We make CNC controls and drives and sell feed-axis sets to machine-tool builders. We need a 1 kW AC servo motor with a built-in position encoder, made for us under contract.

1. Output: 4.78 N m continuous at 2,000 rpm, and 21.6 N m peak.
2. Supply: our existing amplifier, three-phase, 200 V class, 6 A continuous and 28 A peak.
3. Mounting: the machine takes a 130 mm square flange with a 110 h7 pilot 3 mm high, and four 9 mm holes on a 145 mm circle, on the diagonals. M8 screws go in from behind.
4. Shaft: plain, 24 h6, reaching 55 mm from the mounting face, 50 mm of it usable.
5. Shaft loads: 980 N radial, 30 mm out from the mounting face, with 490 N axial either way. At half these loads and 1,000 rpm the bearings must last 20,000 hours without regreasing.
6. Room: 165 mm behind the mounting face and 125 mm above the shaft axis; the other sides stay within the flange. At most 8 kg, so that one fitter can lift it into place.
7. Slow feeds must leave no marks: cogging at most 0.2 N m, crest to trough.
8. The encoder reports the angle at standstill after power-up and keeps count of whole turns with the supply off. The cabinet gives 5 V, a 3.6 V battery and a serial link.
9. Our cables fit MIL-DTL-5015 box receptacles 22-23 (power, eight pins) and 22-14 (encoder, 19 pins), both on top. No brake now, but keep two power pins for one.
10. Coolant and chips: IP65 except at the shaft opening, which still needs a seal against the machine's oil.
11. Air up to 40 °C, with no fan or cooling water.
12. A fitter must be able to change the encoder without opening the motor.
13. Volume is 20,000 a year. This is a mid-priced industrial product: cost matters, but a stopped machine costs our customer more.
14. The maker is a motor and metal-parts shop. Its press tools free only one piece at each stroke.

---

**What the shaft and the amplifier ask**

Rated power is 4.78 N m × 209 rad/s = 1,000 W. The side load sits 30 mm in front of the mounting face. With bearing centres 14.5 and 95 mm behind that face, the front bearing carries 980 × 125 / 80.5 = 1,520 N and the rear one 540 N. Peak torque and the current limits size the magnets and winding. Coolant and the lack of a fan call for a closed body that sheds heat through its skin and flange.

**Magnets on the rotor, a closed ring outside**

An induction rotor is cheaper. At a slip of about 5% it would put some 50 W into the rotor, the part a closed body cools worst. I use surface magnets instead: eight poles, in two rows of eight neodymium arcs 21 mm wide and 4 mm thick.

The stator has 12 slots in a core 120 mm across and 50 mm long, with a 79 mm bore. Separately wound teeth would hold more copper, but twelve joints would then have to keep the bore true around a 0.6 mm running gap. A closed ring has no joints. Its price is a 2.6 mm lane left free in each slot for the winding needle. Afterwards a moulded T fills that lane, parts the two coils and shuts the slot mouth.

Each tooth carries 32 turns of two 0.8 mm wires, so 6 A gives 6 / 1.0 = 6 A/mm². Four coils in series make a phase of about 0.46 ohm hot, and copper loss is 3 × 6² × 0.46 = 50 W. I estimate 100 V between lines at 2,000 rpm, which gives √3 × 100 × 6 / 209, or about 5 N m. At peak current the motor needs about 136 V, inside the 200 V class.

**Quiet at slow feed from one rotor sheet**

Twelve slots and eight poles cog 24 times a turn, once every 15°. Turning the rear magnet row by half of that, 7.5°, sets the two rows against each other. Each sheet's key lies 3.75° off a pole, so a stack turned over becomes the rear stack and one die makes both. A glass band 0.4 mm thick holds the magnets, and an aluminium plate at each end takes the balancing cuts.

Sheets are stamped from strip with bonding varnish and leave the press as solid cores. The rotor sheet would fit in the slug from the stator's bore, but the press frees one piece a stroke, so each sheet has its own strip and the slug is scrap.

**A body in three pieces**

A barrel cast in one with the front end would need draft: 1.5° over 85 mm is 2.2 mm a side, all to be bored away. I use an extruded 6063 frame between two die-cast A380 brackets. Castings and extrusion both repay their dies at this volume. The corners are recessed so that the M8 mounting screws can be reached.

The core is 0.1 mm larger than the frame's bore and the frame is shrunk on. Aluminium outgrows steel by about 0.0014 mm per degree on this diameter, so the grip is gone near 90 °C. A retaining compound therefore lies in the joint. Peak torque asks 360 N / 18,800 mm² = 0.02 MPa of it.

**Holding the shaft at the front**

The front bearing, a 6206, locates the shaft, so heat moves the output end little. A 6204 slides at the rear against a 90 N wave washer. A 6205 in front would also meet the fatigue life asked, but at the same load it lasts only (14.0 / 19.5)³ = 0.37 times as long, and a stopped machine costs the customer more than the larger bearing.

The front outer ring is clamped by a steel plate pulled by four M4 screws from the front. Heads on the plate's rear would stand 4 mm high, and the balance plate turns only 1.5 mm away. The screws have copper sealing rings, and their heads stay 0.5 mm inside the pilot's face.

The shaft is C45. Bending at the 24 mm shoulder is 980 N × 25 mm on that section, or 18 MPa before the corner's stress rise.

**An encoder that keeps its own gap**

A code disc fixed straight to the motor shaft would save a coupling and two bearings. But the disc runs 0.2 mm from its mask. Over 117 mm and a 60 °C rise, aluminium outgrows the steel shaft by 0.08 mm, and the front circlip has 0.1 mm of play. Heat would close the gap and the play would open it, so it could wander between about 0.12 and 0.30 mm.

The encoder therefore has its own spindle in two 688 bearings, driven through an Oldham disc of glass-filled PPS. The disc's slots are 0.08 mm narrower than the 5 mm tongues and spring onto them, so there is no backlash. A 50 mm register centres the encoder before its tongue reaches the disc.

Three tracks of 1024, 1023 and 992 lines give the angle at standstill. A pole ring and a battery-fed chip count turns.

**Keeping coolant out, bringing wires in**

Each bracket spigot carries a 1.5 mm O-ring squeezed by a fifth, and a third ring seals the encoder housing. Flat nitrile gaskets seal the pedestal and both receptacles. The shaft seal's spring side faces the machine.

Three phase leads rise through a moulded bush into a cast pedestal and loop there, so that the receptacle can be lifted for soldering. The earth lead has its own screw on bare frame. Eight wires fold at the foot of the encoder's neck and end in a plug on its board.

**Order of assembly and service**

1. Wind and impregnate the core, then run it into the hot frame along a dowel.
2. Clamp the front bearing in its bracket, press both onto the finished rotor and fit the circlip.
3. Guide the rotor in from the front. Add the rear bracket and the oil seal.
4. Fit the earth terminal and pedestal, solder the leads and close the power receptacle.
5. Fit the coupling disc and the finished encoder, then store its zero.

Four M4 screws free the encoder, and the motor stays closed.

**Check against the brief**

- Continuous torque: to be tested; estimate about 5 N m at 6 A.
- Peak torque: to be tested; estimate 21.7 N m at 28 A, which leaves almost no margin. Seal and bearing drag can use it up, so a 33rd turn a tooth has to be worked out before release.
- Mounting, shaft end and receptacles: met: pilot 110 h7 × 3 mm, four 9 mm holes on 145 mm, shaft 24 h6 × 55 mm, inserts 22-23 and 22-14; pins G and H are kept for a brake.
- Shaft loads: met on stress: 18 MPa of bending and, at peak torque, 8 MPa of shear at the shoulder, both taken fourfold for notches, make √(72² + 3 × 32²) = 91 MPa against C45's endurance of some 200 MPa. The inward hold is not shown.
- Bearing life: at half load the front bearing sees about 0.56 × 760 + 2.0 × 335 = 1,100 N. With a 19.5 kN rating that is about 90,000 hours at 1,000 rpm against 20,000 asked, so fatigue life is met. Grease life is to be tested.
- Room: met, 149 of 165 mm behind the face and 111.5 of 125 mm above the axis, without the cables' plugs. Those rise past 125 mm; whether they count is still to be asked of the buyer.
- Mass: met on an estimate of 7.0 kg against 8 kg, to be weighed.
- Cogging: to be tested; estimate 0.12 N m.
- Position at standstill and turn count: to be tested. The serial link is open: the board still lacks an interpolator, a line driver and a 3.3 V regulator.
- IP65, shaft sealing and running at 40 °C: to be tested.
- Encoder change: met, but the rotor must be held with direct current while the new zero is stored.
- Cost: not costed.

Two weak spots remain. Above 90 °C the stator relies on the compound, whose strength against the hot frame's outward pull must be worked out. An inward push on the shaft is held first by the bearing's press fit; if that slips, the shaft moves 0.1 mm before the circlip stops it. Unless a sum shows that the loosest fit holds 490 N, a shim must take up this play.

design.py (build123d, millimetres) builds the pieces and their assembly, and ends with product, the parts list, where each made piece names the folder of its shop programs. Its other words: bodies: what moves as one, the first standing still; joins: how the copies of a body hold; joints: a tree, each at 0 in the pose drawn; flexible: thin and springy; cables: drawn only; order: each copy with the way it comes from, and how far; show: about six seconds of the product at work; stands: false if it is held, hung or bolted down; mounted: what a wall, door or bench holds; part_of: the larger machine; in_place: wound, tied or threaded where it sits; yearly: how many are made in a year; spec: the ratings, loads, sizes and flows of such a product; drives: what moves each axis; tools: tool points with their payload. Part 1 of 2:

FILE: design.py
"""AC servo motor, 1 kW at 2,000 rpm, 130 mm flange, with a serial optical encoder.

Pieces on the motor's axis are built along their own Z, which points to the rear, with Y up.
A station is a distance back from the mounting face. Profiles are lists of (radius, z[, corner radius]).
"""

import math
from functools import cache

from build123d import *


def slope(degrees):
    return math.tan(math.radians(degrees))


def polar(radius, degrees):
    return (radius * math.cos(math.radians(degrees)), radius * math.sin(math.radians(degrees)))


# ---------------------------------------------------------------- Sizes

SIDE = 130
HALF = SIDE / 2  # also the height of the axis
STOCK = 0.6  # left on die castings where they are machined
DRAFT, CORE_DRAFT = 1.5, 3
ROOT_R, FLOOR_R = 0.8, 0.55  # inside corners of castings: at ribs and bosses, and in narrow pockets
LEAD_IN = 0.5
DIAGONALS = (45, 135, 225, 315)
PITCH = {2.5: 0.45, 3: 0.5, 4: 0.7, 5: 0.8}
CLEAR = {2.5: 2.7, 3: 3.4, 4: 4.5, 5: 5.5}

# Mounting face, IEC 60072 style: pilot 110 h7, four holes of 9 on a 145 circle, shaft 24 h6 x 55
FLANGE_T, FLANGE_CORNER_D, FLANGE_EDGE_R = 12, 165, 5
PILOT_D, PILOT_H = 110, 3
MOUNT_PCD, MOUNT_HOLE = 145, 9
MOUNT_HOLES = [polar(MOUNT_PCD / 2, a) for a in DIAGONALS]
OUTPUT_D, OUTPUT_L, OUTPUT_USABLE = 24, 55, 50

# Frame
FRAME_AT, FRAME_L = 16, 85
FLAT_HALF, RECESS_R, EDGE_R = 42, 12, 1
GROOVE_W, GROOVE_DEPTH = 1.3, 1
TOP_GROOVES, SIDE_GROOVES = (25, 31, 37), (20, 26)  # the underside is grooved like the top
FRONT_SEAT_D, FRONT_SEAT_L, REAR_SEAT_D = 121, 6, 118
BOLT_OFF, BOLT_OUT, BOLT_THREAD = 37, 58, 13
FRONT_BOLTS = [(BOLT_OFF, BOLT_OUT), (-BOLT_OUT, BOLT_OFF), (-BOLT_OFF, -BOLT_OUT), (BOLT_OUT, -BOLT_OFF)]
REAR_BOLTS = FRONT_BOLTS + [(-x, y) for x, y in FRONT_BOLTS]

# Spigots with O-rings of 1.5 cord, squeezed by a fifth
SPIGOT_L, SPIGOT_PLAY, SPIGOT_BORE_R = 4.8, 0.04, 55.5
CORD, GLAND_DEPTH, GLAND_W, GLAND_AT = 1.5, 1.2, 2.15, 1.2

# Stator: a closed ring with 12 slots, wound by a needle through their mouths
CORE_AT, SHEET, SHEETS = 31, 0.5, 100
CORE_L = SHEET * SHEETS
CORE_END = CORE_AT + CORE_L
STATOR_D, STATOR_BORE, SHRINK_FIT = 120, 79, 0.1
TEETH, TOOTH_W = 12, 11
TOOTH_PITCH = 360 / TEETH
SLOT_LIP, SLOT_FLOOR, SLOT_MOUTH, SLOT_R = 41.5, 54, 3, 0.5  # lip and floor are measured from the axis
PEGS, PEG_AT, PEG_D, PEG_L, PEG_HOLE = 3, 54.6, 2.2, 2.5, 2.4
FILM_T, FILM_R, FILM_PLAY = 0.25, 0.3, 0.03  # the slot liners' laminate
CREEPAGE = 3  # from wire to iron: the liner stands so far out of the core, and the separator laps it so far under the shoe
NEEDLE_LANE = 2.6  # stays free between the two coils of a slot
LINED = FILM_PLAY + FILM_T
LINER_L = CORE_L + 2 * CREEPAGE
SEPARATOR_AT, SEPARATOR_FOOT_T, SEPARATOR_T, SEPARATOR_NOSE = SLOT_LIP + LINED + FILM_PLAY, 0.8, 2.4, 4
SADDLE_R, SADDLE_T, CHEEK_H, CHEEK_BACKS = 1.5, 2, 10, (40, 56.6)
SADDLE_H, END_TURN = CREEPAGE + SADDLE_R, 5
COIL_L = CORE_L + 2 * (SADDLE_H + END_TURN)
COIL_END = CORE_END + SADDLE_H + END_TURN
# A dowel under the pedestal's nose runs in the core's keyway and clocks it as it enters the hot frame
KEY_AT, KEY_D, KEY_L, KEY_IN, KEY_PLAY = 54, 4, 8, 2, 0.1

# Rotor: 8 poles of surface magnets, 1 mm magnetic gap; the rear row is turned by half a cogging pitch
POLES, ROTOR_CORE_D, ROTOR_BORE, KNURL_GRIP = 8, 69, 36, 0.08
RIB_W, RIB_H, RIB_R = 5.4, 1, 0.3
MAGNET_D, MAGNET_W, GLUE_LINE, BAND_T = 77, 21, 0.05, 0.4
ROW_L, ROW_SHEETS, SKEW = CORE_L / 2, SHEETS // 2, 180 / math.lcm(TEETH, POLES)
ROTOR_KEY_W, ROTOR_KEY_H, ROTOR_KEYWAY_DEPTH = 6, 1.6, 2  # the key lies half the skew off a pole, so a stack that is turned over gives the rear row
PLATE_D, PLATE_T = 76, 3

# Bearings (bore, outside, width) and their stations; the main seats are k5 and H6, drawn with the mean grip and play of these fits
BEARING_6206, BEARING_6204, BEARING_688 = (30, 62, 16), (20, 47, 14), (8, 16, 5)
BALLS_6206, BALLS_6204 = (9.5, 9), (7.9, 8)  # diameter, count
K5, H6, BONDED_PLAY = 0.011, 0.01, 0.02
FRONT_BEARING_AT, REAR_BEARING_AT = 6.5, 88
FRONT_BEARING_END = FRONT_BEARING_AT + BEARING_6206[2]
REAR_BEARING_END = REAR_BEARING_AT + BEARING_6204[2]
SEAL_ID, SEAL_OD, SEAL_W, SEAL_AT, SEAL_STOP_D = 30, 45, 7, -2.7, 42  # the seal's spring side faces the machine; grease fills the room between its lips
CIRCLIP_T, CIRCLIP_GROOVE_D, CIRCLIP_GROOVE_W = 1.5, 28.6, 1.6  # DIN 471
REAR_WAVE, WAVE_H = (39.2, 46.6, 0.6), 2.2  # bore, outside, thickness; fitted height
RETAINER_D, RETAINER_BORE, RETAINER_T, RETAINER_PCD, RETAINER_NIP = 78, 53, 4, 70, 0.25  # it bears on the outer ring, clear of the boss
RETAINER_HOLES = [polar(RETAINER_PCD / 2, a) for a in DIAGONALS]
RETAINER_SEAT, RETAINER_CBORE = 2.5, 8.5
SEALING_RING, LOCK_WASHER = (4.2, 8, 1), (4.1, 7.6, 0.9)  # bore, outside, thickness
FRONT_BOLT_SEAT, FRONT_BOLT_CBORE = 6, 9.5

# Oldham coupling between the motor shaft and the encoder spindle
COUPLING_AT, COUPLING_D, COUPLING_BORE, COUPLING_L = 105.4, 16, 10, 8
TONGUE_W, TONGUE_H, TONGUE_LEAD_IN, COUPLING_FLOAT, SLOT_LEAD_IN = 5, 3, 0.7, 0.4, 0.3
# Both slots run on to a thin bridge, so each pair of jaws is a spring: it presses the tongue with 10 N, and heat takes 0.015 of its grip at 120 C
TONGUE_GRIP, JAW_STOCK, BRIDGE_T = 0.08, 0.25, 1.8

# Shaft
TRACK_D, COLLAR_D, REAR_SHOULDER_D = 29.97, 39, 26  # seal track 30 h8
RELIEF_W, RELIEF_DEPTH = 2, 0.3
SHAFT_END = COUPLING_AT - COUPLING_FLOAT + TONGUE_H
FRONT_CENTRE_D, REAR_CENTRE_D = 5, 2.5  # centre holes

# Rear bracket
REAR_AT, REAR_T = FRAME_AT + FRAME_L, 5
REGISTER_D, REGISTER_BORE, REGISTER_H = 50, 44, 4.5  # centres the encoder before its tongue meets the coupling
REAR_HOLE_D, REAR_WEB_END = 30, 7

# Receptacles, MIL-DTL-5015 shell size 22: thread 1 3/8-18 UNEF, rear barrel 1 1/4 inch
SHELL_FLANGE, SHELL_FLANGE_T, SHELL_CORNER_R, SHELL_PITCH, SHELL_HOLE = 41.3, 3.2, 4, 31.8, 3.2
SHELL_H, SHELL_THREAD_D, SHELL_LEAD, SHELL_RIM_D, SHELL_BORE = 23.2, 34.9, 25.4 / 18, 33, 30.6
SHELL_TAIL_D, SHELL_TAIL_L, INSERT_D, INSERT_TOP = 31.75, 6, 28, 6
INSERT_RIB_D, INSERT_RIB_L, PIN_COLLAR = 30, 3, 0.4  # hold the insert in the shell and the pins in the insert
SHELL_HOLES = [polar(SHELL_PITCH / math.sqrt(2), a) for a in DIAGONALS]
POWER_PINS = [polar(8.2, -(k + 0.5) * 360 / 7) for k in range(7)] + [(0, 0)]  # A to H
SIGNAL_PINS = [polar(9.7, 15 + 30 * k) for k in range(12)] + [polar(4.9, 30 + 60 * k) for k in range(6)] + [(0, 0)]
POWER_PIN, SIGNAL_PIN = (2.4, 19.5, 3.6), (1.6, 16.5, 2.4)  # pin diameter, height of its tip, solder cup diameter
CUP_L = 4
GASKET_T, GASKET_SET, GASKET_BORE, WASHER_T = 1, 0.8, 32.5, 0.5

# Pedestal, about the power receptacle's centre
POWER_AT, PEDESTAL_H = 78, 22.5
PEDESTAL_FOOT = (-33, -29.5, 22, 22.5)  # nose, front corners, rear, half width
PEDESTAL_TOP = (-28.7, -26, 21, 21.3)
WELL_HALF, WELL_BOSS_R, PEDESTAL_FLOOR = 17.6, 3.3, 3
PEDESTAL_SCREWS = [(0, -13), (0, 13)]
FOOT_PADS, FOOT_OPENING = (12, 19.7), (-27.8, 19.5, 18.3)  # half sizes of the pads that limit its gasket's squeeze; that gasket's front, rear and half width inside
FOOT_GASKET_T, FOOT_GASKET_SET = 1.5, 1.15  # it lies on the frame's middle land, which is faced
LEAD_SLOT_AT, LEAD_SLOT_L, LEAD_SLOT_W = (13, 4.5), 13, 9
BUSH_L, BUSH_WALL, BUSH_FLANGE, BUSH_FLANGE_T, BUSH_PLAY = 7.2, 0.9, 1.2, 1, 0.1  # lines the slot
EARTH_AT, EARTH_TURN = (9.5, -6.8), 172  # on bare metal: the frame is masked under the pedestal
STICKER_D, STICKER_AT = 10, (-5, 10.5)

# Encoder housing, from the rear bracket's back
ENCODER_AT, ENCODER_L, ENCODER_D, ENCODER_WALL, CUP_DRAFT = REAR_AT + REAR_T, 43, 76, 2.7, 1.2
RIM_D, RIM_T, EAR_R, ENCODER_PCD = 82, 5, 5.5, 92
ENCODER_SCREWS = [polar(ENCODER_PCD / 2, a) for a in DIAGONALS]
NECK_AT, NECK_D, NECK_BLEND, PAD_TOP, PAD_T = 22.5, 37, 2, 54, 5.5
NECK_BORE = (33, 31.4)  # at the pad and at its inner end: clears the receptacle's barrel
THIRDS = (30, 150, 270)

# Inside the encoder, from the same face
BASE_D, BASE_T, BASE_PCD, DOME_D = 72, 3, 63, 55
BASE_SET_BACK = 0.1  # the base hangs in the housing, clear of the rear bracket, so the housing alone seats and sets its O-ring's squeeze
BASE_SCREWS = [polar(BASE_PCD / 2, a) for a in THIRDS]
DECK_AT, DECK_T = 14, 3
SPINDLE_BEARING_AT, SPACER_L, SPINDLE_LIP_D, INNER_LAND_D = 11, 2, 13, 10.4
SPINDLE_BEARING_END = SPINDLE_BEARING_AT + 2 * BEARING_688[2] + SPACER_L
SPINDLE_WAVE = (13, 15.7, 0.2)  # pushes the two outer rings apart with 15 N
SPINDLE_END, HUB_FLANGE_D, HUB_SEAT_D, HUB_END = 27, 18, 12, 29.3
# Tracks of 1024, 1023 and 992 lines on the disc's front give the angle within a turn at standstill; the lines stand 0.095 apart
DISC_AT, DISC_D, DISC_T, TRACK_R = 25.8, 36, 1, 15.5
# The mask lies in a channel on the lamp's hood, so that only machined faces set its gap to the disc
OPTICAL_GAP, MASK_W, MASK_T, MASK_PLAY, MASK_SUNK = 0.2, 6, 0.5, 0.04, 0.3
MASK_AT = DISC_AT - OPTICAL_GAP - MASK_T
SENSOR_T, SENSOR_SIZE = 1.8, (5, 6)
LAMP_D, LAMP_SEAT_D, LAMP_WIRES_AT, LAMP_WIRES_D, LAMP_PAD_PITCH = 4.7, 4.8, 21.5, 3, 3.6
SLEEVE_BORE, SLEEVE_L = 2, 5  # lines the hole for the lamp's wires
POLE_RING_D, POLE_RING_T, COUNTER_AT, COUNTER_SIZE = 24, 1, 10.5, (3, 3, 0.9)  # count the turns, on the battery too
BOARD_AT, BOARD_D, BOARD_BORE, BOARD_T, BOARD_PCD = 29.5, 53, 14, 1.6, 45
BOARD_SCREWS = [polar(BOARD_PCD / 2, a) for a in THIRDS]
WAYS, WAY_PITCH, HEADER_SIZE, HEADER_MOUTH = 8, 2, (19.9, 6, 5.5), 22  # JST PH
PLUG_SIZE, PLUG_IN = (17.8, 6.9, 4.3), 4.5

BASE = (Align.CENTER, Align.CENTER, Align.MIN)
HANG = (Align.CENTER, Align.CENTER, Align.MAX)


# ---------------------------------------------------------------- Sketches


def outline(points, plane=Plane.XY):
    """A closed figure through points; a third number rounds that corner."""
    if sum(a[0] * b[1] - b[0] * a[1] for a, b in zip(points, [*points[1:], points[0]])) < 0:
        points = points[::-1]
    with BuildSketch() as figure:
        Polygon(*[p[:2] for p in points], align=None)
        for radius in sorted({p[2] for p in points if len(p) == 3}):
            corners = [p[:2] for p in points if p[2:] == (radius,)]
            fillet([v for v in figure.vertices() if any(math.dist((v.X, v.Y), c) < 1e-4 for c in corners)], radius)
    return plane * figure.sketch.face()


def section(points):
    return outline(points, Plane.XZ)


def mirrored(points):
    """The points and their mirror images across the X axis, in one round."""
    return [*points, *[(p[0], -p[1], *p[2:]) for p in reversed(points)]]


def lobed(half):
    """The body's section: a square with a recess in each corner for the mounting bolts."""
    quarter = [(half, -FLAT_HALF, EDGE_R), (half, FLAT_HALF, EDGE_R), (FLAT_HALF, FLAT_HALF, RECESS_R)]
    return [(x * c - y * s, x * s + y * c, r) for c, s in ((1, 0), (0, 1), (-1, 0), (0, -1)) for x, y, r in quarter]


def frame_section(stock=0):
    """The lobed section with its grooves, as one list of corners; stock lies on the top's middle land."""
    def face(offsets, more):
        lands = [v for o in sorted([*offsets, *[-o for o in offsets]]) for v in (
            (HALF, o - GROOVE_W / 2, 0.3), (HALF - GROOVE_DEPTH, o - GROOVE_W / 2, 0.4),
            (HALF - GROOVE_DEPTH, o + GROOVE_W / 2, 0.4), (HALF, o + GROOVE_W / 2, 0.3))]
        first, *rest = lobed(HALF)[:3]
        return [first, *[(x + more * (x == HALF and abs(y) < offsets[0]), y, r) for x, y, r in lands], *rest]

    turns = (((1, 0), SIDE_GROOVES, 0), ((0, 1), TOP_GROOVES, stock), ((-1, 0), SIDE_GROOVES, 0), ((0, -1), TOP_GROOVES, 0))
    return [(x * c - y * s, x * s + y * c, r) for (c, s), offsets, more in turns for x, y, r in face(offsets, more)]


def slot_half_width(radius):
    return radius * slope(TOOTH_PITCH / 2) - TOOTH_W / 2 / math.cos(math.radians(TOOTH_PITCH / 2))


def slot_corners(inset, *radius):
    """The lip's and the floor's corner on one side of a slot, moved in by inset."""
    side = inset / math.cos(math.radians(TOOTH_PITCH / 2))
    return [(s, slot_half_width(s) - side, *radius) for s in (SLOT_LIP + inset, SLOT_FLOOR - inset)]


def slot_outline():
    return mirrored([(STATOR_BORE / 2 - 1, SLOT_MOUTH / 2), (SLOT_LIP, SLOT_MOUTH / 2, SLOT_R), *slot_corners(0, SLOT_R)])


def along_tooth(radius, across):
    """How far out along a tooth a slot's lip or floor lies, at a distance across the tooth."""
    half = math.radians(TOOTH_PITCH / 2)
    return (radius - across * math.sin(half)) / math.cos(half)


def in_slot(radius, short):
    """A point so far out along the middle of the slot on a tooth's +Y side, and so far short of that middle."""
    (x, y), (dx, dy) = polar(radius, TOOTH_PITCH / 2), polar(short, TOOTH_PITCH / 2 - 90)
    return (x + dx, y + dy)


def spigot_profile(seat_d, face, way):
    """A spigot with its O-ring groove, from the tip to the joint face; way is +1 if it points to the rear."""
    r = (seat_d - SPIGOT_PLAY) / 2
    floor = seat_d / 2 - GLAND_DEPTH
    steps = [(r - LEAD_IN, SPIGOT_L), (r, SPIGOT_L - LEAD_IN), (r, GLAND_AT + GLAND_W), (floor, GLAND_AT + GLAND_W), (floor, GLAND_AT), (r, GLAND_AT), (r, 0)]
    return [(x, face + way * z) for x, z in steps]


def tapped(size, length, plane, points):
    """Blind threads, plain at the major diameter, with the tap drill's run-on and point below."""
    core, depth = size - PITCH[size], length + 2 * PITCH[size]
    with BuildPart() as hole:
        revolve(section([(0, 0), (size / 2, 0), (size / 2, -length), (core / 2, -length), (core / 2, -depth), (0, -depth - core / 2 * slope(20))]), Axis.Z)
    return [plane * Pos(p) * hole.part for p in points]


def facing_front(z):
    """The plane at z whose normal points to the front; X is kept, so Y is turned over."""
    return Plane((0, 0, z), x_dir=(1, 0, 0), z_dir=(0, 0, -1))


def turned_over(points):
    return [(x, -y) for x, y in points]


# ---------------------------------------------------------------- Brackets and frame

FRONT_BOSS_END = FRONT_BEARING_END - RETAINER_NIP
FRONT_WEB, FRONT_ROOM_R = (1, 4.6), 57.6
LOBE_POCKET = [(62.6, 8, 1.4), (62.6, 30.8, 1.5), (53.2, 30.8, 1.3)]
KIDNEY_R, KIDNEY_W, KIDNEY_ANGLE, CORNER_PIN, CORNER_CORE_L = 62.3, 5.4, 13, (46, 59.5), 9.4
SEAL_END = SEAL_AT + SEAL_W
FRONT_SPIGOT = spigot_profile(FRONT_SEAT_D, FRAME_AT, 1)
FRONT_BEARING_BORE = [((BEARING_6206[1] + H6) / 2 + LEAD_IN, FRONT_BOSS_END), ((BEARING_6206[1] + H6) / 2, FRONT_BOSS_END - LEAD_IN),
                      ((BEARING_6206[1] + H6) / 2, FRONT_BEARING_AT), (SEAL_STOP_D / 2, FRONT_BEARING_AT), (SEAL_STOP_D / 2, SEAL_END)]
FRONT_SEAL_BORE = [(SEAL_OD / 2 + 0.3, -PILOT_H), (SEAL_OD / 2, 1 - PILOT_H), (SEAL_OD / 2, SEAL_END), (SEAL_STOP_D / 2, SEAL_END)]
FRONT_PILOT = [(PILOT_D / 2 - LEAD_IN, -PILOT_H), (PILOT_D / 2, LEAD_IN - PILOT_H), (PILOT_D / 2, 0)]


@cache
def front_ribs():
    """Eight ribs behind the web, four in front, and four bosses for the retainer screws."""
    with BuildPart() as ribs:
        with BuildSketch(Plane.XY.offset(FRONT_WEB[1] - 1)):
            with PolarLocations(46, 8, 22.5):
                Rectangle(26, 3.6)
        extrude(amount=10, taper=CORE_DRAFT)
        with BuildSketch(Plane.XY.offset(FRONT_WEB[0] + 1)):
            with PolarLocations(39, 4):
                Rectangle(28, 3.6)
        extrude(amount=-4, taper=CORE_DRAFT)
        with Locations(*[(x, y, FRONT_WEB[1] - 1) for x, y in RETAINER_HOLES]):
            Cone(4.2, 3.6, FRONT_BOSS_END + STOCK - FRONT_WEB[1] + 1, align=BASE)
        with Locations(*[(x, y, -PILOT_H - STOCK) for x, y in RETAINER_HOLES]):
            Cone(6, 6.4, PILOT_H + STOCK + FRONT_WEB[0] + 1, align=BASE)
    return ribs.part


@cache
def front_cores():
    """Cored from the front: the counterbores, the leads of the retainer's holes, and pockets in the thick corners."""
    with BuildPart() as cores:
        with Locations(*[(x, y, -STOCK) for x, y in FRONT_BOLTS]):
            Cone(FRONT_BOLT_CBORE / 2 - 0.3, FRONT_BOLT_CBORE / 2 - 0.7, FRONT_BOLT_SEAT, align=BASE)
        with Locations(*[(x, y, -PILOT_H - STOCK) for x, y in RETAINER_HOLES]):
            Cone(RETAINER_CBORE / 2 - 0.3, RETAINER_CBORE / 2 - 0.6, PILOT_H + RETAINER_SEAT, align=BASE)
            Cone(CLEAR[4] / 2 - 0.1, CLEAR[4] / 2 - 0.8, 14, align=BASE)
        with BuildSketch(Plane.XY.offset(-STOCK)):
            for angle in DIAGONALS:
                SlotArc(Edge.make_circle(KIDNEY_R, start_angle=angle - KIDNEY_ANGLE / 2, end_angle=angle + KIDNEY_ANGLE / 2), KIDNEY_W)
        extrude(amount=CORNER_CORE_L, dir=(0, 0, 1), taper=CORE_DRAFT)
        fillet(cores.edges(Select.LAST).group_by(Axis.Z)[-1], 1.5)
        with Locations(*[(a * x, b * y, -STOCK) for x, y in (CORNER_PIN, CORNER_PIN[::-1]) for a in (1, -1) for b in (1, -1)]):
            Cone(2.4, 1.85, CORNER_CORE_L, align=BASE)
    return cores.part


@cache
def front_casting():
    nose, top, boss_top = -PILOT_H - STOCK, FRAME_AT + SPIGOT_L + STOCK, FRONT_BOSS_END + STOCK
    seat, bore, stop, pilot = FRONT_SEAT_D / 2 + STOCK, BEARING_6206[1] / 2 - STOCK, SEAL_STOP_D / 2 - STOCK, PILOT_D / 2 + STOCK
    with BuildPart() as casting:
        with BuildSketch(Plane.XY.offset(-STOCK)) as flange:
            Rectangle(SIDE, SIDE)
            Circle(FLANGE_CORNER_D / 2, mode=Mode.INTERSECT)
            fillet(flange.vertices(), FLANGE_EDGE_R)
        extrude(amount=FRAME_AT + 2 * STOCK, taper=DRAFT)
        with BuildSketch(Plane.XY.offset(FLANGE_T)):  # corner recesses behind the flange
            with GridLocations(2 * FLAT_HALF + 50, 2 * FLAT_HALF + 50, 2, 2):
                RectangleRounded(50, 50, RECESS_R)
        extrude(amount=FRAME_AT, taper=-CORE_DRAFT, mode=Mode.SUBTRACT)
        floors = casting.edges().filter_by_position(Axis.Z, FLANGE_T - 0.01, FLANGE_T + 0.01)
        fillet([e for e in floors if min(abs(e.center().X), abs(e.center().Y)) < FLAT_HALF + RECESS_R / 2], ROOT_R)
        for side in range(4):  # the lobes are cored under the frame's end
            for way in (1, -1):
                with BuildSketch(Plane.XY.offset(FRAME_AT + STOCK).rotated((0, 0, 90 * side))):
                    add(outline([(x, way * y, r) for x, y, r in LOBE_POCKET]))
                extrude(amount=FRONT_WEB[1] - 1 - FRAME_AT - STOCK, taper=CORE_DRAFT, mode=Mode.SUBTRACT)
                fillet(casting.edges(Select.LAST).group_by(Axis.Z)[0], FLOOR_R)
        with Locations(*[(-x, y, FRONT_WEB[1] - 1) for x, y in FRONT_BOLTS]):
            Cone(2.2, 2.9, FRAME_AT + STOCK - FRONT_WEB[1] + 1, align=BASE, mode=Mode.SUBTRACT)
        with Locations(*[(x, y, FRONT_WEB[1]) for x, y in FRONT_BOLTS]):
            Cone(CLEAR[5] / 2 - 0.8, CLEAR[5] / 2 - 0.15, FRAME_AT + STOCK - FRONT_WEB[1], align=BASE, mode=Mode.SUBTRACT)
        with Locations(*[(x, y, -STOCK) for x, y in MOUNT_HOLES]):  # cored, then drilled
            Cone(MOUNT_HOLE / 2 - 0.9, MOUNT_HOLE / 2 - 0.25, FLANGE_T + STOCK, align=BASE, mode=Mode.SUBTRACT)
        Cylinder(FRONT_ROOM_R + 0.1, SIDE, mode=Mode.SUBTRACT)
        revolve(section([(SEAL_OD / 2 - 0.3, nose), (26.5, nose), (26.9, FRONT_WEB[0], 1.5), (51.1, FRONT_WEB[0], 1.5), (51.5, nose),  # front recess
                         (pilot - 0.2, nose), (pilot, -STOCK, 0.6), (FRONT_ROOM_R + 1, -STOCK), (seat, FRAME_AT + STOCK), (seat - 0.25, top),
                         (FRONT_ROOM_R, top), (FRONT_ROOM_R - 0.65, FRONT_WEB[1], 1.2), (35.8, FRONT_WEB[1], 2), (35, boss_top),
                         (bore + 0.3, boss_top), (bore - 0.4, FRONT_BEARING_AT + STOCK, 0.8), (stop, FRONT_BEARING_AT + STOCK),
                         (stop - 0.2, SEAL_END - STOCK), (SEAL_OD / 2 - 0.75, SEAL_END - STOCK, 0.6)]), Axis.Z)
        add(front_ribs())
        fillet(casting.edges(Select.NEW), ROOT_R)
        add(front_cores(), mode=Mode.SUBTRACT)
    return casting.part


def make_front_bracket():
    far = FLANGE_CORNER_D
    with BuildPart() as bracket:
        add(front_casting())
        revolve(section([(0, -10), (far, -10), (far, 0), *FRONT_PILOT[::-1], *FRONT_SEAL_BORE, (0, SEAL_END)]), Axis.Z, mode=Mode.SUBTRACT)
        revolve(section([(0, SEAL_END), *FRONT_BEARING_BORE[::-1], (45, FRONT_BOSS_END), (45, FRONT_SPIGOT[0][1]), *FRONT_SPIGOT, (far, FRAME_AT), (far, 30), (0, 30)]), Axis.Z, mode=Mode.SUBTRACT)
        with Locations(facing_front(0)):
            with Locations(*MOUNT_HOLES):
                Hole(MOUNT_HOLE / 2)
            with Locations(*turned_over(FRONT_BOLTS)):
                CounterBoreHole(CLEAR[5] / 2, FRONT_BOLT_CBORE / 2, FRONT_BOLT_SEAT)
            with Locations(*RETAINER_HOLES):
                CounterBoreHole(CLEAR[4] / 2, RETAINER_CBORE / 2, RETAINER_SEAT)
    return bracket.part


FRAME_BORE = [(FRONT_SEAT_D / 2 + LEAD_IN, 0), (FRONT_SEAT_D / 2, 1), (FRONT_SEAT_D / 2, FRONT_SEAT_L), (STATOR_D / 2, FRONT_SEAT_L + 2),
              (STATOR_D / 2, CORE_END - FRAME_AT), (REAR_SEAT_D / 2, CORE_END - FRAME_AT), (REAR_SEAT_D / 2, FRAME_L - 1), (REAR_SEAT_D / 2 + LEAD_IN, FRAME_L)]
FRAME_TOP = Plane((0, HALF, POWER_AT - FRAME_AT), x_dir=(0, 0, 1), z_dir=(0, 1, 0))  # where the pedestal stands


def make_frame():
    with BuildPart() as frame:
        extrude(outline(frame_section()), FRAME_L)
        revolve(section([(0, 0), *FRAME_BORE, (0, FRAME_L)]), Axis.Z, mode=Mode.SUBTRACT)
        add(tapped(5, BOLT_THREAD, facing_front(0), turned_over(FRONT_BOLTS)), mode=Mode.SUBTRACT)
        add(tapped(5, BOLT_THREAD, Plane.XY.offset(FRAME_L), REAR_BOLTS), mode=Mode.SUBTRACT)
        with BuildSketch(FRAME_TOP):
            with Locations(LEAD_SLOT_AT):
                SlotOverall(LEAD_SLOT_L, LEAD_SLOT_W, rotation=90)
            with Locations(*PEDESTAL_SCREWS, EARTH_AT):
                Circle(4 / 2)
            with Locations((KEY_AT - POWER_AT, 0)):
                Circle(KEY_D / 2)
        extrude(amount=-15, mode=Mode.SUBTRACT)
        with BuildSketch(FRAME_TOP):
            with Locations(LEAD_SLOT_AT):
                SlotOverall(LEAD_SLOT_L + 2 * BUSH_FLANGE, LEAD_SLOT_W + 2 * BUSH_FLANGE, rotation=90)
        extrude(amount=-BUSH_FLANGE_T, mode=Mode.SUBTRACT)
    return frame.part


REAR_BOSS_END = REAR_BEARING_AT - REAR_AT
WAVE_SEAT = REAR_BEARING_END + WAVE_H - REAR_AT
ENCODER_THREAD = 7.2
REAR_SPIGOT = spigot_profile(REAR_SEAT_D, 0, -1)
REAR_BEARING_BORE = [((BEARING_6204[1] + H6) / 2 + LEAD_IN, REAR_BOSS_END), ((BEARING_6204[1] + H6) / 2, REAR_BOSS_END + LEAD_IN),
                     ((BEARING_6204[1] + H6) / 2, WAVE_SEAT), (REAR_HOLE_D / 2, WAVE_SEAT), (REAR_HOLE_D / 2, REAR_T + REGISTER_H)]
REAR_REGISTER = [((REGISTER_D - SPIGOT_PLAY) / 2 - LEAD_IN, REAR_T + REGISTER_H), ((REGISTER_D - SPIGOT_PLAY) / 2, REAR_T + REGISTER_H - LEAD_IN), ((REGISTER_D - SPIGOT_PLAY) / 2, REAR_T)]


@cache
def rear_casting():
    back, tip, nose, register = REAR_T + STOCK, -SPIGOT_L - STOCK, REAR_BOSS_END - STOCK, REGISTER_D / 2 + STOCK
    end, seat, bore, hole = back + REGISTER_H, REAR_SEAT_D / 2 + STOCK, BEARING_6204[1] / 2 - STOCK, REAR_HOLE_D / 2 - STOCK
    with BuildPart() as casting:
        extrude(outline(lobed(HALF), Plane.XY.offset(-STOCK)), back + STOCK, taper=2.5)
        Cylinder(SPIGOT_BORE_R + 1, SIDE, mode=Mode.SUBTRACT)
        revolve(section([(bore + 0.3, nose), (27.3, nose), (27.9, 1, 1.5), (SPIGOT_BORE_R - 0.5, 1, 1.5), (SPIGOT_BORE_R, tip), (seat - 0.25, tip),
                         (seat, -STOCK, 0.6), (seat + 1, -STOCK), (seat + 1, back), (register, back, 0.6), (register - 0.2, end), (REGISTER_BORE / 2, end),
                         (REGISTER_BORE / 2 - 0.3, REAR_WEB_END, ROOT_R), (hole - 0.2, REAR_WEB_END), (hole + 0.2, WAVE_SEAT - STOCK), (bore - 0.4, WAVE_SEAT - STOCK, 0.8)]), Axis.Z)
        with BuildSketch(Plane.XY.offset(2)):  # ribs
            with PolarLocations(41.5, 4, 45):
                Rectangle(31, 3.6)
        extrude(amount=-5.5, taper=CORE_DRAFT + 1)
        fillet(casting.edges(Select.NEW), ROOT_R)
        with Locations(*[(x, y, tip) for x, y in ENCODER_SCREWS]):  # bosses keep the encoder's threads blind
            Cone(4, 4.5, 2 - tip, align=BASE)
        fillet(casting.edges(Select.NEW), ROOT_R)
    return casting.part


def make_rear_bracket():
    far = FLANGE_CORNER_D
    with BuildPart() as bracket:
        add(rear_casting())
        revolve(section([(0, -20), (far, -20), (far, 0), *REAR_SPIGOT[::-1], (53, -SPIGOT_L), (53, REAR_BOSS_END), *REAR_BEARING_BORE,
                         *REAR_REGISTER, (far, REAR_T), (far, 20), (0, 20)]), Axis.Z, mode=Mode.SUBTRACT)
        with Locations(*REAR_BOLTS):
            Hole(CLEAR[5] / 2)
        add(tapped(4, ENCODER_THREAD, Plane.XY.offset(REAR_T), ENCODER_SCREWS), mode=Mode.SUBTRACT)
    return bracket.part


def make_retainer():
    with BuildPart() as retainer:
        with BuildSketch():
            Circle(RETAINER_D / 2)
            Circle(RETAINER_BORE / 2, mode=Mode.SUBTRACT)
        extrude(amount=RETAINER_T)
        with Locations(*RETAINER_HOLES):
            Hole(4 / 2)
    return retainer.part


# ---------------------------------------------------------------- Pedestal

SHELL_THREAD = 6.5


def pedestal_plan(sizes, height, corner):
    nose, front, rear, half = sizes
    with BuildSketch(Plane.XY.offset(height)) as plan:
        with BuildLine():
            Polyline((front, half), (rear, half), (rear, -half), (front, -half))
            ThreePointArc((front, -half), (nose, 0), (front, half))
        make_face()
        fillet(plan.vertices(), corner)
    return plan.sketch


@cache
def pedestal_pockets():
    """The nose and the four screw bosses are cored from below."""
    with BuildPart() as pockets:
        with BuildSketch(Plane.XY.offset(-STOCK)):
            with Locations((-24.2, 0)):
                RectangleRounded(7.6, 37, 2.5)
        with BuildSketch(Plane.XY.offset(PEDESTAL_H - 3.5)):
            with Locations((-22.9, 0)):
                RectangleRounded(3.2, 34.5, 1.2)
        loft()
        fillet(pockets.edges().group_by(Axis.Z)[-1], ROOT_R)
        with Locations(*[(1.06 * x, 1.06 * y, -STOCK) for x, y in SHELL_HOLES]):
            Cone(2.8, 2.1, PEDESTAL_H - SHELL_THREAD - 2.3, align=BASE)
    return pockets.part


@cache
def pedestal_casting():
    with BuildPart() as casting:
        loft([pedestal_plan(PEDESTAL_FOOT, -STOCK, 3.5), pedestal_plan(PEDESTAL_TOP, PEDESTAL_H, 3)])
        fillet(casting.edges().group_by(Axis.Z)[-1], 0.8)
        with BuildSketch(Plane.XY.offset(PEDESTAL_H)):  # the gasket's seat, which is faced off
            RectangleRounded(SHELL_FLANGE - 1, SHELL_FLANGE - 1, 3)
        extrude(amount=STOCK, taper=5)
        with BuildSketch(Plane.XY.offset(PEDESTAL_H + STOCK)) as well:  # between the four screw bosses
            Rectangle(2 * WELL_HALF, 2 * WELL_HALF)
            with Locations(*[(1.25 * x, 1.25 * y) for x, y in SHELL_HOLES]):
                RectangleRounded(2 * WELL_BOSS_R + SHELL_PITCH / 4, 2 * WELL_BOSS_R + SHELL_PITCH / 4, WELL_BOSS_R, mode=Mode.SUBTRACT)
            fillet([v for v in well.vertices() if max(abs(v.X), abs(v.Y)) > WELL_HALF - 0.01], 1.6)
        extrude(amount=PEDESTAL_FLOOR - PEDESTAL_H - STOCK, taper=2.2, mode=Mode.SUBTRACT)
        fillet(casting.edges(Select.LAST).group_by(Axis.Z)[0], FLOOR_R)
        with BuildSketch(Plane.XY.offset(PEDESTAL_FLOOR)):  # the floor is open for the leads and the earth terminal
            RectangleRounded(2 * WELL_HALF - 3, 17.4, 2)
            with Locations((9.7, 0)):
                RectangleRounded(13.6, 22.6, 2)
        extrude(amount=-PEDESTAL_FLOOR - STOCK, taper=CORE_DRAFT, mode=Mode.SUBTRACT)
        add(pedestal_pockets(), mode=Mode.SUBTRACT)
    return casting.part


def make_pedestal():
    with BuildPart() as pedestal:
        add(pedestal_casting())
        Box(SIDE, SIDE, PEDESTAL_H, align=BASE, mode=Mode.INTERSECT)
        with BuildSketch():  # room for the gasket, round the two pads
            Rectangle(SIDE, SIDE)
            Rectangle(2 * FOOT_PADS[0], 2 * FOOT_PADS[1], mode=Mode.SUBTRACT)
        extrude(amount=FOOT_GASKET_SET, mode=Mode.SUBTRACT)
        with Locations(*PEDESTAL_SCREWS):
            Cylinder(CLEAR[4] / 2, PEDESTAL_FLOOR, align=BASE, mode=Mode.SUBTRACT)
        add(tapped(3, SHELL_THREAD, Plane.XY.offset(PEDESTAL_H), SHELL_HOLES), mode=Mode.SUBTRACT)
    return pedestal.part


def pedestal_gasket_plan():
    (nose, front, rear, half), (first, last, side), (x, y) = PEDESTAL_FOOT, FOOT_OPENING, [v + 0.1 for v in FOOT_PADS]
    with BuildSketch() as plan:
        add(pedestal_plan((nose + 0.4, front + 0.4, rear - 0.2, half - 0.2), 0, 3.3))
        add(outline(mirrored([(first, side, 1.5), (-x, side), (-x, y), (x, y), (x, side), (last, side, 1.5)])), mode=Mode.SUBTRACT)
    return plan.sketch


def make_pedestal_gasket():
    with BuildPart() as gasket:
        extrude(pedestal_gasket_plan(), FOOT_GASKET_T)
    return gasket.part


def lead_slot(grow):
    with BuildSketch(mode=Mode.PRIVATE) as slot:
        SlotOverall(LEAD_SLOT_L + 2 * grow, LEAD_SLOT_W + 2 * grow, rotation=90)
    return slot.sketch


@cache
def bush_bore():
    """From the flange's face along +Z, narrowing by the mould's draft."""
    with BuildPart() as bore:
        extrude(lead_slot(-BUSH_PLAY - BUSH_WALL), BUSH_L, taper=0.5)
    return bore.part


def make_lead_bush():
    with BuildPart() as bush:
        extrude(lead_slot(-BUSH_PLAY), BUSH_L, taper=0.5)
        extrude(lead_slot(BUSH_FLANGE - BUSH_PLAY), BUSH_FLANGE_T)
        add(bush_bore(), mode=Mode.SUBTRACT)
    return bush.part


def make_gasket():
    with BuildPart() as gasket:
        with BuildSketch():
            RectangleRounded(SHELL_FLANGE, SHELL_FLANGE, SHELL_CORNER_R)
            Circle(GASKET_BORE / 2, mode=Mode.SUBTRACT)
            with Locations(*SHELL_HOLES):
                Circle(SHELL_HOLE / 2, mode=Mode.SUBTRACT)
        extrude(amount=GASKET_T)
    return gasket.part


# ---------------------------------------------------------------- Stator

KEYWAY = [(way * (KEY_D + KEY_PLAY) / 2, STATOR_D / 2 + out, 0.3) for way, out in ((1, 2), (-1, 2), (-1, -KEY_IN - KEY_PLAY), (1, -KEY_IN - KEY_PLAY))]


def make_stator_lamination():
    with BuildPart() as lamination:
        with BuildSketch():
            Circle((STATOR_D + SHRINK_FIT) / 2)
            Circle(STATOR_BORE / 2, mode=Mode.SUBTRACT)
            with PolarLocations(0, TEETH, TOOTH_PITCH / 2):
                add(outline(slot_outline()), mode=Mode.SUBTRACT)
            with PolarLocations(PEG_AT, TEETH):
                Circle(PEG_HOLE / 2, mode=Mode.SUBTRACT)
            add(outline(KEYWAY), mode=Mode.SUBTRACT)
        extrude(amount=SHEET)
    return lamination.part


def make_slot_liner():
    """One length of tape round the whole slot, from one edge of the mouth to the other; the inserting machine cuts and creases it."""
    middle = LINED - FILM_T / 2
    with BuildPart() as liner:
        with BuildSketch(Plane.XY.offset(-LINER_L / 2)):
            with BuildLine():
                FilletPolyline(*mirrored([(SLOT_LIP + middle, SLOT_MOUTH / 2), *slot_corners(middle)]), radius=FILM_R + FILM_T / 2)
            trace(line_width=FILM_T)
        extrude(amount=LINER_L, dir=(0, 0, 1))
    return liner.part


def make_phase_separator():
    """A T that is driven into the needle's lane, nose first: the web parts the two coils, and the foot shuts the mouth under the shoes."""
    side, end = SEPARATOR_T / 2, COIL_L / 2
    with BuildPart() as separator:
        with BuildSketch():
            RectangleRounded(SLOT_MOUTH + 2 * CREEPAGE, COIL_L, SEPARATOR_NOSE)
        extrude(amount=SEPARATOR_FOOT_T, taper=2)
        web = [(side, 0.1 - end), (side, end - SEPARATOR_NOSE), (side / 2, end - 0.1)]
        extrude(outline([*web, *[(-x, y) for x, y in reversed(web)]]), SLOT_FLOOR - LINED - SEPARATOR_AT - 0.1, taper=0.6)
    return separator.part


def tooth_face(radius, inset):
    """Where a slot's lip or floor meets the tooth's flank, or the lining on it; the tooth lies along X."""
    return (along_tooth(radius, TOOTH_W / 2 + inset), TOOTH_W / 2 + inset)


@cache
def saddle_cores():
    """Each saddle is cored from the core's side, for an even wall."""
    with BuildPart() as core:
        with BuildSketch():
            with Locations(((SLOT_LIP + SLOT_FLOOR) / 2 - 0.3, 0)):
                RectangleRounded(10.5, TOOTH_W - 2 * SADDLE_T, 1)
        extrude(amount=SADDLE_H - SADDLE_T, taper=2)
        fillet(core.edges().group_by(Axis.Z)[-1], 0.5)
    return [Rot(0, 0, k * TOOTH_PITCH) * core.part for k in range(TEETH)]


def make_tooth_insulator():
    """One ring for each end of the core: an outer wall, and on each tooth a saddle and an inner cheek."""
    lip, floor = tooth_face(SLOT_LIP, 0), tooth_face(SLOT_FLOOR, 0)
    cheek = [lip, in_slot(SLOT_LIP, SLOT_MOUTH / 2), in_slot(CHEEK_BACKS[0], SLOT_MOUTH / 2), (CHEEK_BACKS[0], 4)]
    lean = SADDLE_H * slope(1)
    saddle = [(TOOTH_W / 2, 0), (TOOTH_W / 2 - lean, SADDLE_H, SADDLE_R), (lean - TOOTH_W / 2, SADDLE_H, SADDLE_R), (-TOOTH_W / 2, 0)]
    corner = math.degrees(math.atan2(floor[1], floor[0]))
    with BuildPart() as tooth:
        extrude(outline(saddle, Plane.YZ.offset(lip[0] - 0.5)), floor[0] - lip[0] + 1)
        extrude(outline(mirrored(cheek)), CHEEK_H, taper=1)
    with BuildPart() as insulator:
        Cone(CHEEK_BACKS[1], CHEEK_BACKS[1] - CHEEK_H * slope(1), CHEEK_H, align=BASE)
        extrude(outline([polar(math.hypot(*floor), k * TOOTH_PITCH + way * corner) for k in range(TEETH) for way in (-1, 1)]), CHEEK_H, taper=-1, mode=Mode.SUBTRACT)
        with PolarLocations(0, TEETH):
            add(tooth.part)
        add(saddle_cores(), mode=Mode.SUBTRACT)
        with PolarLocations(PEG_AT, PEGS):
            Cone(PEG_D / 2 - 0.05, PEG_D / 2, PEG_L, align=HANG)
    return insulator.part


def make_coil():
    """The room of 32 turns of two 0.8 mm wires, 62 mm2 a side for 32 of copper; the turns are not drawn."""
    lip, floor, beyond = SEPARATOR_AT + SEPARATOR_FOOT_T + FILM_PLAY, SLOT_FLOOR - LINED - FILM_PLAY, -2
    plan = mirrored([tooth_face(lip, LINED), in_slot(lip, beyond), in_slot(floor, beyond), tooth_face(floor, LINED)])
    lane = NEEDLE_LANE / 2 / math.cos(math.radians(TOOTH_PITCH / 2))
    with BuildPart() as coil:
        for out, corner in ((CHEEK_BACKS[0], 5), (CHEEK_BACKS[1], 8)):
            with BuildSketch(Plane.YZ.offset(out)):
                RectangleRounded(2 * (out * slope(TOOTH_PITCH / 2) - lane), COIL_L, corner)
        loft()
        extrude(outline(plan), COIL_L, both=True, mode=Mode.INTERSECT)
        with BuildSketch(Plane.YZ):
            RectangleRounded(TOOTH_W + 2 * (LINED + FILM_PLAY), CORE_L + 2 * SADDLE_H, SADDLE_R)
        extrude(amount=STATOR_D / 2, mode=Mode.SUBTRACT)
    return coil.part


# ---------------------------------------------------------------- Rotor

SEAT_FROM, SEAT_TO = CORE_AT - PLATE_T, CORE_END + PLATE_T + 1.5
FRONT_JOURNAL_D, REAR_JOURNAL_D = BEARING_6206[0] + K5, BEARING_6204[0] + K5
# Front half from the output end, and rear half from the encoder's end, both up to the collar
SHAFT_FRONT = [(OUTPUT_D / 2 - 1, -OUTPUT_L), (OUTPUT_D / 2, 1 - OUTPUT_L), (OUTPUT_D / 2, OUTPUT_USABLE - OUTPUT_L),
               (TRACK_D / 2 - 1.4, OUTPUT_USABLE - OUTPUT_L), (TRACK_D / 2, OUTPUT_USABLE - OUTPUT_L + 2.4), (TRACK_D / 2, FRONT_BEARING_AT - 1),
               (FRONT_JOURNAL_D / 2, FRONT_BEARING_AT - 0.5), (FRONT_JOURNAL_D / 2, FRONT_BEARING_END), (COLLAR_D / 2 - 0.3, FRONT_BEARING_END),
               (COLLAR_D / 2, FRONT_BEARING_END + 0.3), (COLLAR_D / 2, SEAT_FROM)]
SHAFT_REAR = [(COUPLING_D / 2 - 0.3, SHAFT_END), (COUPLING_D / 2, SHAFT_END - 0.3), (COUPLING_D / 2, REAR_BEARING_END + 1),
              (REAR_JOURNAL_D / 2 - 0.4, REAR_BEARING_END + 1), (REAR_JOURNAL_D / 2, REAR_BEARING_END), (REAR_JOURNAL_D / 2, REAR_BEARING_AT),
              (REAR_SHOULDER_D / 2, REAR_BEARING_AT), (REAR_SHOULDER_D / 2, SEAT_TO), (ROTOR_BORE / 2 - 0.5, SEAT_TO),
              ((ROTOR_BORE + KNURL_GRIP) / 2, SEAT_TO - 1.5), ((ROTOR_BORE + KNURL_GRIP) / 2, SEAT_FROM)]
# Grooves (floor diameter, from, to): the circlip's, and a relief at each ground shoulder
SHAFT_GROOVES = [(CIRCLIP_GROOVE_D, FRONT_BEARING_AT - CIRCLIP_GROOVE_W, FRONT_BEARING_AT),
                 (BEARING_6206[0] - 2 * RELIEF_DEPTH, FRONT_BEARING_END - RELIEF_W, FRONT_BEARING_END),
                 (BEARING_6204[0] - 2 * RELIEF_DEPTH, REAR_BEARING_AT, REAR_BEARING_AT + RELIEF_W)]


ROTOR_KEYWAY_AT = SEAT_FROM + 0.3 + ROTOR_KEY_W / 2  # the middle of its round end
ROTOR_KEYWAY_TOP = Plane((ROTOR_BORE / 2, 0, 0), x_dir=(0, 0, 1), z_dir=(1, 0, 0))


def tongue_flats(tip, way):
    """What is milled from each side of a shaft's end to leave a chamfered tongue along X; way is +1 if it points to the rear."""
    side = TONGUE_W / 2
    flank = [(side - TONGUE_LEAD_IN - 1, -1), (side, TONGUE_LEAD_IN), (side, TONGUE_H), (COUPLING_D, TONGUE_H), (COUPLING_D, -1)]
    with BuildPart() as flats:
        for hand in (1, -1):
            extrude(outline([(hand * y, tip - way * depth) for y, depth in flank], Plane.YZ), COUPLING_D, both=True)
    return flats.part


def make_shaft():
    with BuildPart() as shaft:
        revolve(section([(0, FRONT_CENTRE_D / 2 / slope(30) - OUTPUT_L), (FRONT_CENTRE_D / 2, -OUTPUT_L), *SHAFT_FRONT, *SHAFT_REAR[::-1],
                         (REAR_CENTRE_D / 2, SHAFT_END), (0, SHAFT_END - REAR_CENTRE_D / 2 / slope(30))]), Axis.Z)
        for floor, start, end in SHAFT_GROOVES:
            revolve(section([(floor / 2, start), (COLLAR_D, start), (COLLAR_D, end), (floor / 2, end)]), Axis.Z, mode=Mode.SUBTRACT)
        add(tongue_flats(SHAFT_END, 1), mode=Mode.SUBTRACT)
        with BuildSketch(ROTOR_KEYWAY_TOP):
            SlotCenterPoint((SEAT_TO, 0), (ROTOR_KEYWAY_AT, 0), ROTOR_KEY_W)
        extrude(amount=ROTOR_KEYWAY_DEPTH, both=True, mode=Mode.SUBTRACT)
    return shaft.part


def rotor_bore():
    """The bore, with the key on +X."""
    with BuildSketch(mode=Mode.PRIVATE) as bore:
        Circle(ROTOR_BORE / 2)
        with Locations((ROTOR_BORE / 2, 0)):
            RectangleRounded(2 * ROTOR_KEY_H, ROTOR_KEY_W - KEY_PLAY, RIB_R, mode=Mode.SUBTRACT)
    return bore.sketch


def make_rotor_lamination():
    with BuildPart() as lamination:
        with BuildSketch():
            Circle(ROTOR_CORE_D / 2)
            with PolarLocations(ROTOR_CORE_D / 2, POLES, 180 / POLES - SKEW / 2):  # ribs space the magnets
                RectangleRounded(2 * RIB_H, RIB_W, RIB_R)
            add(rotor_bore(), mode=Mode.SUBTRACT)
        extrude(amount=SHEET)
    return lamination.part


def tube(bore, outside, length):
    with BuildPart() as ring:
        with BuildSketch():
            Circle(outside / 2)
            Circle(bore / 2, mode=Mode.SUBTRACT)
        extrude(amount=length)
    return ring.part


def make_balance_plate():
    return tube(ROTOR_BORE, PLATE_D, PLATE_T)


def make_magnet():
    with BuildPart() as magnet:
        with BuildSketch():
            Circle(MAGNET_D / 2)
            Circle(ROTOR_CORE_D / 2 + GLUE_LINE, mode=Mode.SUBTRACT)
            Rectangle(MAGNET_D, MAGNET_W, align=(Align.MIN, Align.CENTER), mode=Mode.INTERSECT)
        extrude(amount=ROW_L - 2 * GLUE_LINE)
    return magnet.part


def make_magnet_band():
    return tube(MAGNET_D, MAGNET_D + 2 * BAND_T, CORE_L)


# ---------------------------------------------------------------- Encoder

HOUSING_MOUTH = [(BASE_D / 2 + GLAND_W, 0), (BASE_D / 2 + GLAND_W, GLAND_DEPTH), (BASE_D / 2 + 0.3, GLAND_DEPTH), (BASE_D / 2, GLAND_DEPTH + 0.3), (BASE_D / 2, BASE_T)]
PAD_PLANE = Plane((0, PAD_TOP, NECK_AT), x_dir=(0, 0, 1), z_dir=(0, 1, 0))  # where the receptacle stands
BASE_THREAD = 6


@cache
def housing_room():
    """The inside of the encoder housing, with three bosses for the base."""
    inside, end = ENCODER_D / 2 - ENCODER_WALL, ENCODER_L - ENCODER_WALL
    with BuildPart() as room:
        revolve(section([(0, -STOCK), (inside + 0.2, -STOCK), (inside - 1.1, end, 1.5), (0, end)]), Axis.Z)
        with BuildSketch(Plane.XY.offset(BASE_T - STOCK)):
            with PolarLocations(BASE_PCD / 2 + 3, 3, THIRDS[0]):
                SlotCenterToCenter(6, 6.2)
        extrude(amount=end, taper=-DRAFT, mode=Mode.SUBTRACT)
        fillet([e for e in room.edges(Select.NEW) if e.length > 20], ROOT_R)
    return room.part

@cache
def neck_pockets():
    """The front of the neck is cored from the joint face."""
    with BuildPart() as pockets:
        with BuildSketch(Plane.XY.offset(-STOCK)):
            with Locations((0, 45.8)):
                RectangleRounded(24, 10, 2)
        extrude(amount=4.5, taper=CORE_DRAFT)
        with Locations((-13, 42, -STOCK), (13, 42, -STOCK)):
            Cone(3.4, 2.8, 8, align=BASE)
    return pockets.part


@cache
def neck_bore():
    with BuildPart() as bore:
        with Locations(PAD_PLANE.offset(STOCK)):
            Cone(NECK_BORE[1] / 2, NECK_BORE[0] / 2, PAD_TOP / 2, align=HANG)
    return bore.part


@cache
def housing_pad():
    wide = SHELL_FLANGE / 2
    with BuildPart() as pad:
        plan = [(-NECK_AT - STOCK, wide + 0.8), (ENCODER_L - NECK_AT, wide - 0.1, SHELL_CORNER_R)]
        extrude(outline(mirrored(plan), PAD_PLANE.offset(STOCK)), -PAD_T - 2)
        split(bisect_by=Plane((0, PAD_TOP - PAD_T, NECK_AT + SHELL_PITCH / 2), z_dir=(0, 1, -slope(CUP_DRAFT))))
    return pad.part


@cache
def housing_casting():
    outside = ENCODER_D / 2
    with BuildPart() as casting:
        revolve(section([(0, 0), (outside, 0), (outside - ENCODER_L * slope(CUP_DRAFT), ENCODER_L, 1.5), (0, ENCODER_L)]), Axis.Z)
        with BuildSketch(Plane.XY.offset(-STOCK)) as rim:
            Circle(RIM_D / 2)
            with PolarLocations(ENCODER_PCD / 2 - 5, 4, DIAGONALS[0]):
                SlotCenterToCenter(10, 2 * EAR_R)
            fillet([v for v in rim.vertices() if abs(math.hypot(v.X, v.Y) - RIM_D / 2) < 0.01 and abs(v.Y) > 1], 2)
        extrude(amount=RIM_T + STOCK, taper=2.5)
        with BuildSketch(PAD_PLANE.offset(-2)):  # the neck runs on to the mouth, so that it leaves the die
            lean = (NECK_AT + STOCK) * slope(CUP_DRAFT)
            with BuildLine():
                Polyline((0, NECK_D / 2), (-NECK_AT - STOCK, NECK_D / 2 + lean), (-NECK_AT - STOCK, -NECK_D / 2 - lean), (0, -NECK_D / 2))
                ThreePointArc((0, -NECK_D / 2), (NECK_D / 2 - 0.5, 0), (0, NECK_D / 2))
            make_face()
        extrude(amount=-PAD_TOP / 2)
        fillet([e for e in casting.edges(Select.NEW) if e.bounding_box().max.Z > RIM_T + 1], NECK_BLEND)
        add(housing_pad())
        fillet([e for e in casting.edges(Select.NEW) if e.length > 15 and e.center().Y < PAD_TOP - 2 and e.bounding_box().max.Z > 2 * RIM_T], ROOT_R)
        add(housing_room(), mode=Mode.SUBTRACT)
        add(neck_bore(), mode=Mode.SUBTRACT)
        add(neck_pockets(), mode=Mode.SUBTRACT)
    return casting.part


def make_encoder_housing():
    with BuildPart() as housing:
        add(housing_casting())
        revolve(section([(0, -5), (SIDE, -5), (SIDE, 0), *HOUSING_MOUTH, (0, BASE_T)]), Axis.Z, mode=Mode.SUBTRACT)
        split(bisect_by=PAD_PLANE, keep=Keep.BOTTOM)
        with Locations(*ENCODER_SCREWS):
            Hole(CLEAR[4] / 2)
        add(tapped(3, BASE_THREAD, facing_front(BASE_T), turned_over(BASE_SCREWS)), mode=Mode.SUBTRACT)
        add(tapped(3, SHELL_THREAD, PAD_PLANE, SHELL_HOLES), mode=Mode.SUBTRACT)
    return housing.part


SPINDLE_BORE_R = (BEARING_688[1] + BONDED_PLAY) / 2
BASE_RIM = [(BASE_D / 2 - SPIGOT_PLAY / 2 - 0.2, BASE_SET_BACK), (BASE_D / 2 - SPIGOT_PLAY / 2, BASE_SET_BACK + 0.2), (BASE_D / 2 - SPIGOT_PLAY / 2, BASE_T)]
BASE_BACK_D, BASE_BACK_W = DOME_D + 0.4, 2  # the flange's back seats in the housing, and is turned down to the dome's foot
BASE_REGISTER = [(REGISTER_D / 2 + 0.3, BASE_SET_BACK), (REGISTER_D / 2, BASE_SET_BACK + 0.3), (REGISTER_D / 2, REGISTER_H + 0.5), (REGISTER_D / 2 - 1.5, REGISTER_H + 2)]
BASE_BORE = [(SPINDLE_BORE_R + 0.3, SPINDLE_BEARING_AT - 0.5), (SPINDLE_BORE_R, SPINDLE_BEARING_AT - 0.2), (SPINDLE_BORE_R, SPINDLE_BEARING_END),
             (SPINDLE_LIP_D / 2, SPINDLE_BEARING_END), (SPINDLE_LIP_D / 2, SPINDLE_BEARING_END + 2)]
BOARD_THREAD, SINK_D = 5.5, 6.8


@cache
def lamp_core():
    with BuildPart() as core:
        with Locations((-TRACK_R, 0, DECK_AT)):
            Cone(LAMP_SEAT_D / 2 - 0.3, LAMP_SEAT_D / 2 - 0.8, MASK_AT - DECK_AT - 1.5, align=BASE)
    return core.part


@cache
def base_casting():
    deck, top, mouth = DECK_AT + DECK_T, SPINDLE_BEARING_END + 1.1, REGISTER_D / 2 - STOCK
    boss, bore = BASE_BORE[0][1] - STOCK, SPINDLE_BORE_R - STOCK
    with BuildPart() as casting:
        revolve(section([(mouth + 0.2, -STOCK), (BASE_D / 2 + STOCK, -STOCK), (BASE_D / 2 + STOCK - 0.2, BASE_T + STOCK), (DOME_D / 2, BASE_T + STOCK, 0.5),
                         (DOME_D / 2 - 0.5, deck, 1), (11, deck), (10.7, top), (SPINDLE_LIP_D / 2 - STOCK, top),
                         (SPINDLE_LIP_D / 2 - STOCK + 0.15, SPINDLE_BEARING_END - STOCK), (bore - 0.3, SPINDLE_BEARING_END - STOCK), (bore + 0.3, boss),
                         (10.7, boss), (11.1, DECK_AT, 1), (mouth - 0.5, DECK_AT, 0.8)]), Axis.Z)
        with Locations(*[(x, y, deck - 1) for x, y in BOARD_SCREWS]):  # posts for the board
            Cone(3.4, 2.8, BOARD_AT + STOCK - deck + 1, align=BASE)
        fillet(casting.edges(Select.NEW), FLOOR_R)
        with BuildSketch(Plane.XY.offset(deck - 1)):  # hood round the lamp
            with Locations((0.75 - TRACK_R, 0)):
                SlotCenterToCenter(1.5, 9)
        extrude(amount=MASK_AT + MASK_SUNK + STOCK - deck + 1, taper=CORE_DRAFT)
        fillet(casting.edges(Select.NEW).group_by(Axis.Z)[0], FLOOR_R)
        add(lamp_core(), mode=Mode.SUBTRACT)
    return casting.part


def make_encoder_base():
    with BuildPart() as base:
        add(base_casting())
        revolve(section([(0, -5), (BASE_D, -5), (BASE_D, BASE_T + BASE_BACK_W), (BASE_BACK_D / 2, BASE_T + BASE_BACK_W), (BASE_BACK_D / 2, BASE_T),
                         *BASE_RIM[::-1], *BASE_REGISTER, (12, REGISTER_H + 2), (12, BASE_BORE[0][1]),
                         *BASE_BORE, (0, BASE_BORE[-1][1])]), Axis.Z, mode=Mode.SUBTRACT)
        split(bisect_by=Plane.XY.offset(BOARD_AT), keep=Keep.BOTTOM)
        with Locations(facing_front(BASE_SET_BACK)):
            with Locations(*turned_over(BASE_SCREWS)):
                CounterSinkHole(CLEAR[3] / 2, SINK_D / 2, counter_sink_angle=90)
        with Locations((-TRACK_R, 0)):
            Hole(LAMP_SEAT_D / 2)
        with Locations((-TRACK_R, 0, MASK_AT + MASK_SUNK)):  # the hood is faced, and takes the mask's channel
            Box(14, 2 * MASK_W, 2 * STOCK, align=BASE, mode=Mode.SUBTRACT)
            Box(14, MASK_W + MASK_PLAY, MASK_SUNK, align=HANG, mode=Mode.SUBTRACT)
        with Locations((-LAMP_WIRES_AT, 0)):
            Hole(LAMP_WIRES_D / 2)
        add(tapped(2.5, BOARD_THREAD, Plane.XY.offset(BOARD_AT), BOARD_SCREWS), mode=Mode.SUBTRACT)
    return base.part


SPINDLE_AT = COUPLING_AT + COUPLING_L + COUPLING_FLOAT - TONGUE_H - ENCODER_AT
SPINDLE_D, SPINDLE_THREAD = BEARING_688[0] + 0.005, 7
SPINDLE = [(SPINDLE_D / 2 - 0.3, SPINDLE_END), (SPINDLE_D / 2, SPINDLE_END - 0.3), (SPINDLE_D / 2, SPINDLE_BEARING_AT), (INNER_LAND_D / 2, SPINDLE_BEARING_AT),
           (INNER_LAND_D / 2, SPINDLE_BEARING_AT - 1.5), (COUPLING_D / 2 - 0.5, SPINDLE_BEARING_AT - 1.5), (COUPLING_D / 2 - 0.5, SPINDLE_AT)]


def make_encoder_spindle():
    with BuildPart() as spindle:
        revolve(section([(0, SPINDLE_END), *SPINDLE, (0, SPINDLE_AT)]), Axis.Z)
        add(tongue_flats(SPINDLE_AT, -1), mode=Mode.SUBTRACT)
        add(tapped(3, SPINDLE_THREAD, Plane.XY.offset(SPINDLE_END), [(0, 0)]), mode=Mode.SUBTRACT)
    return spindle.part
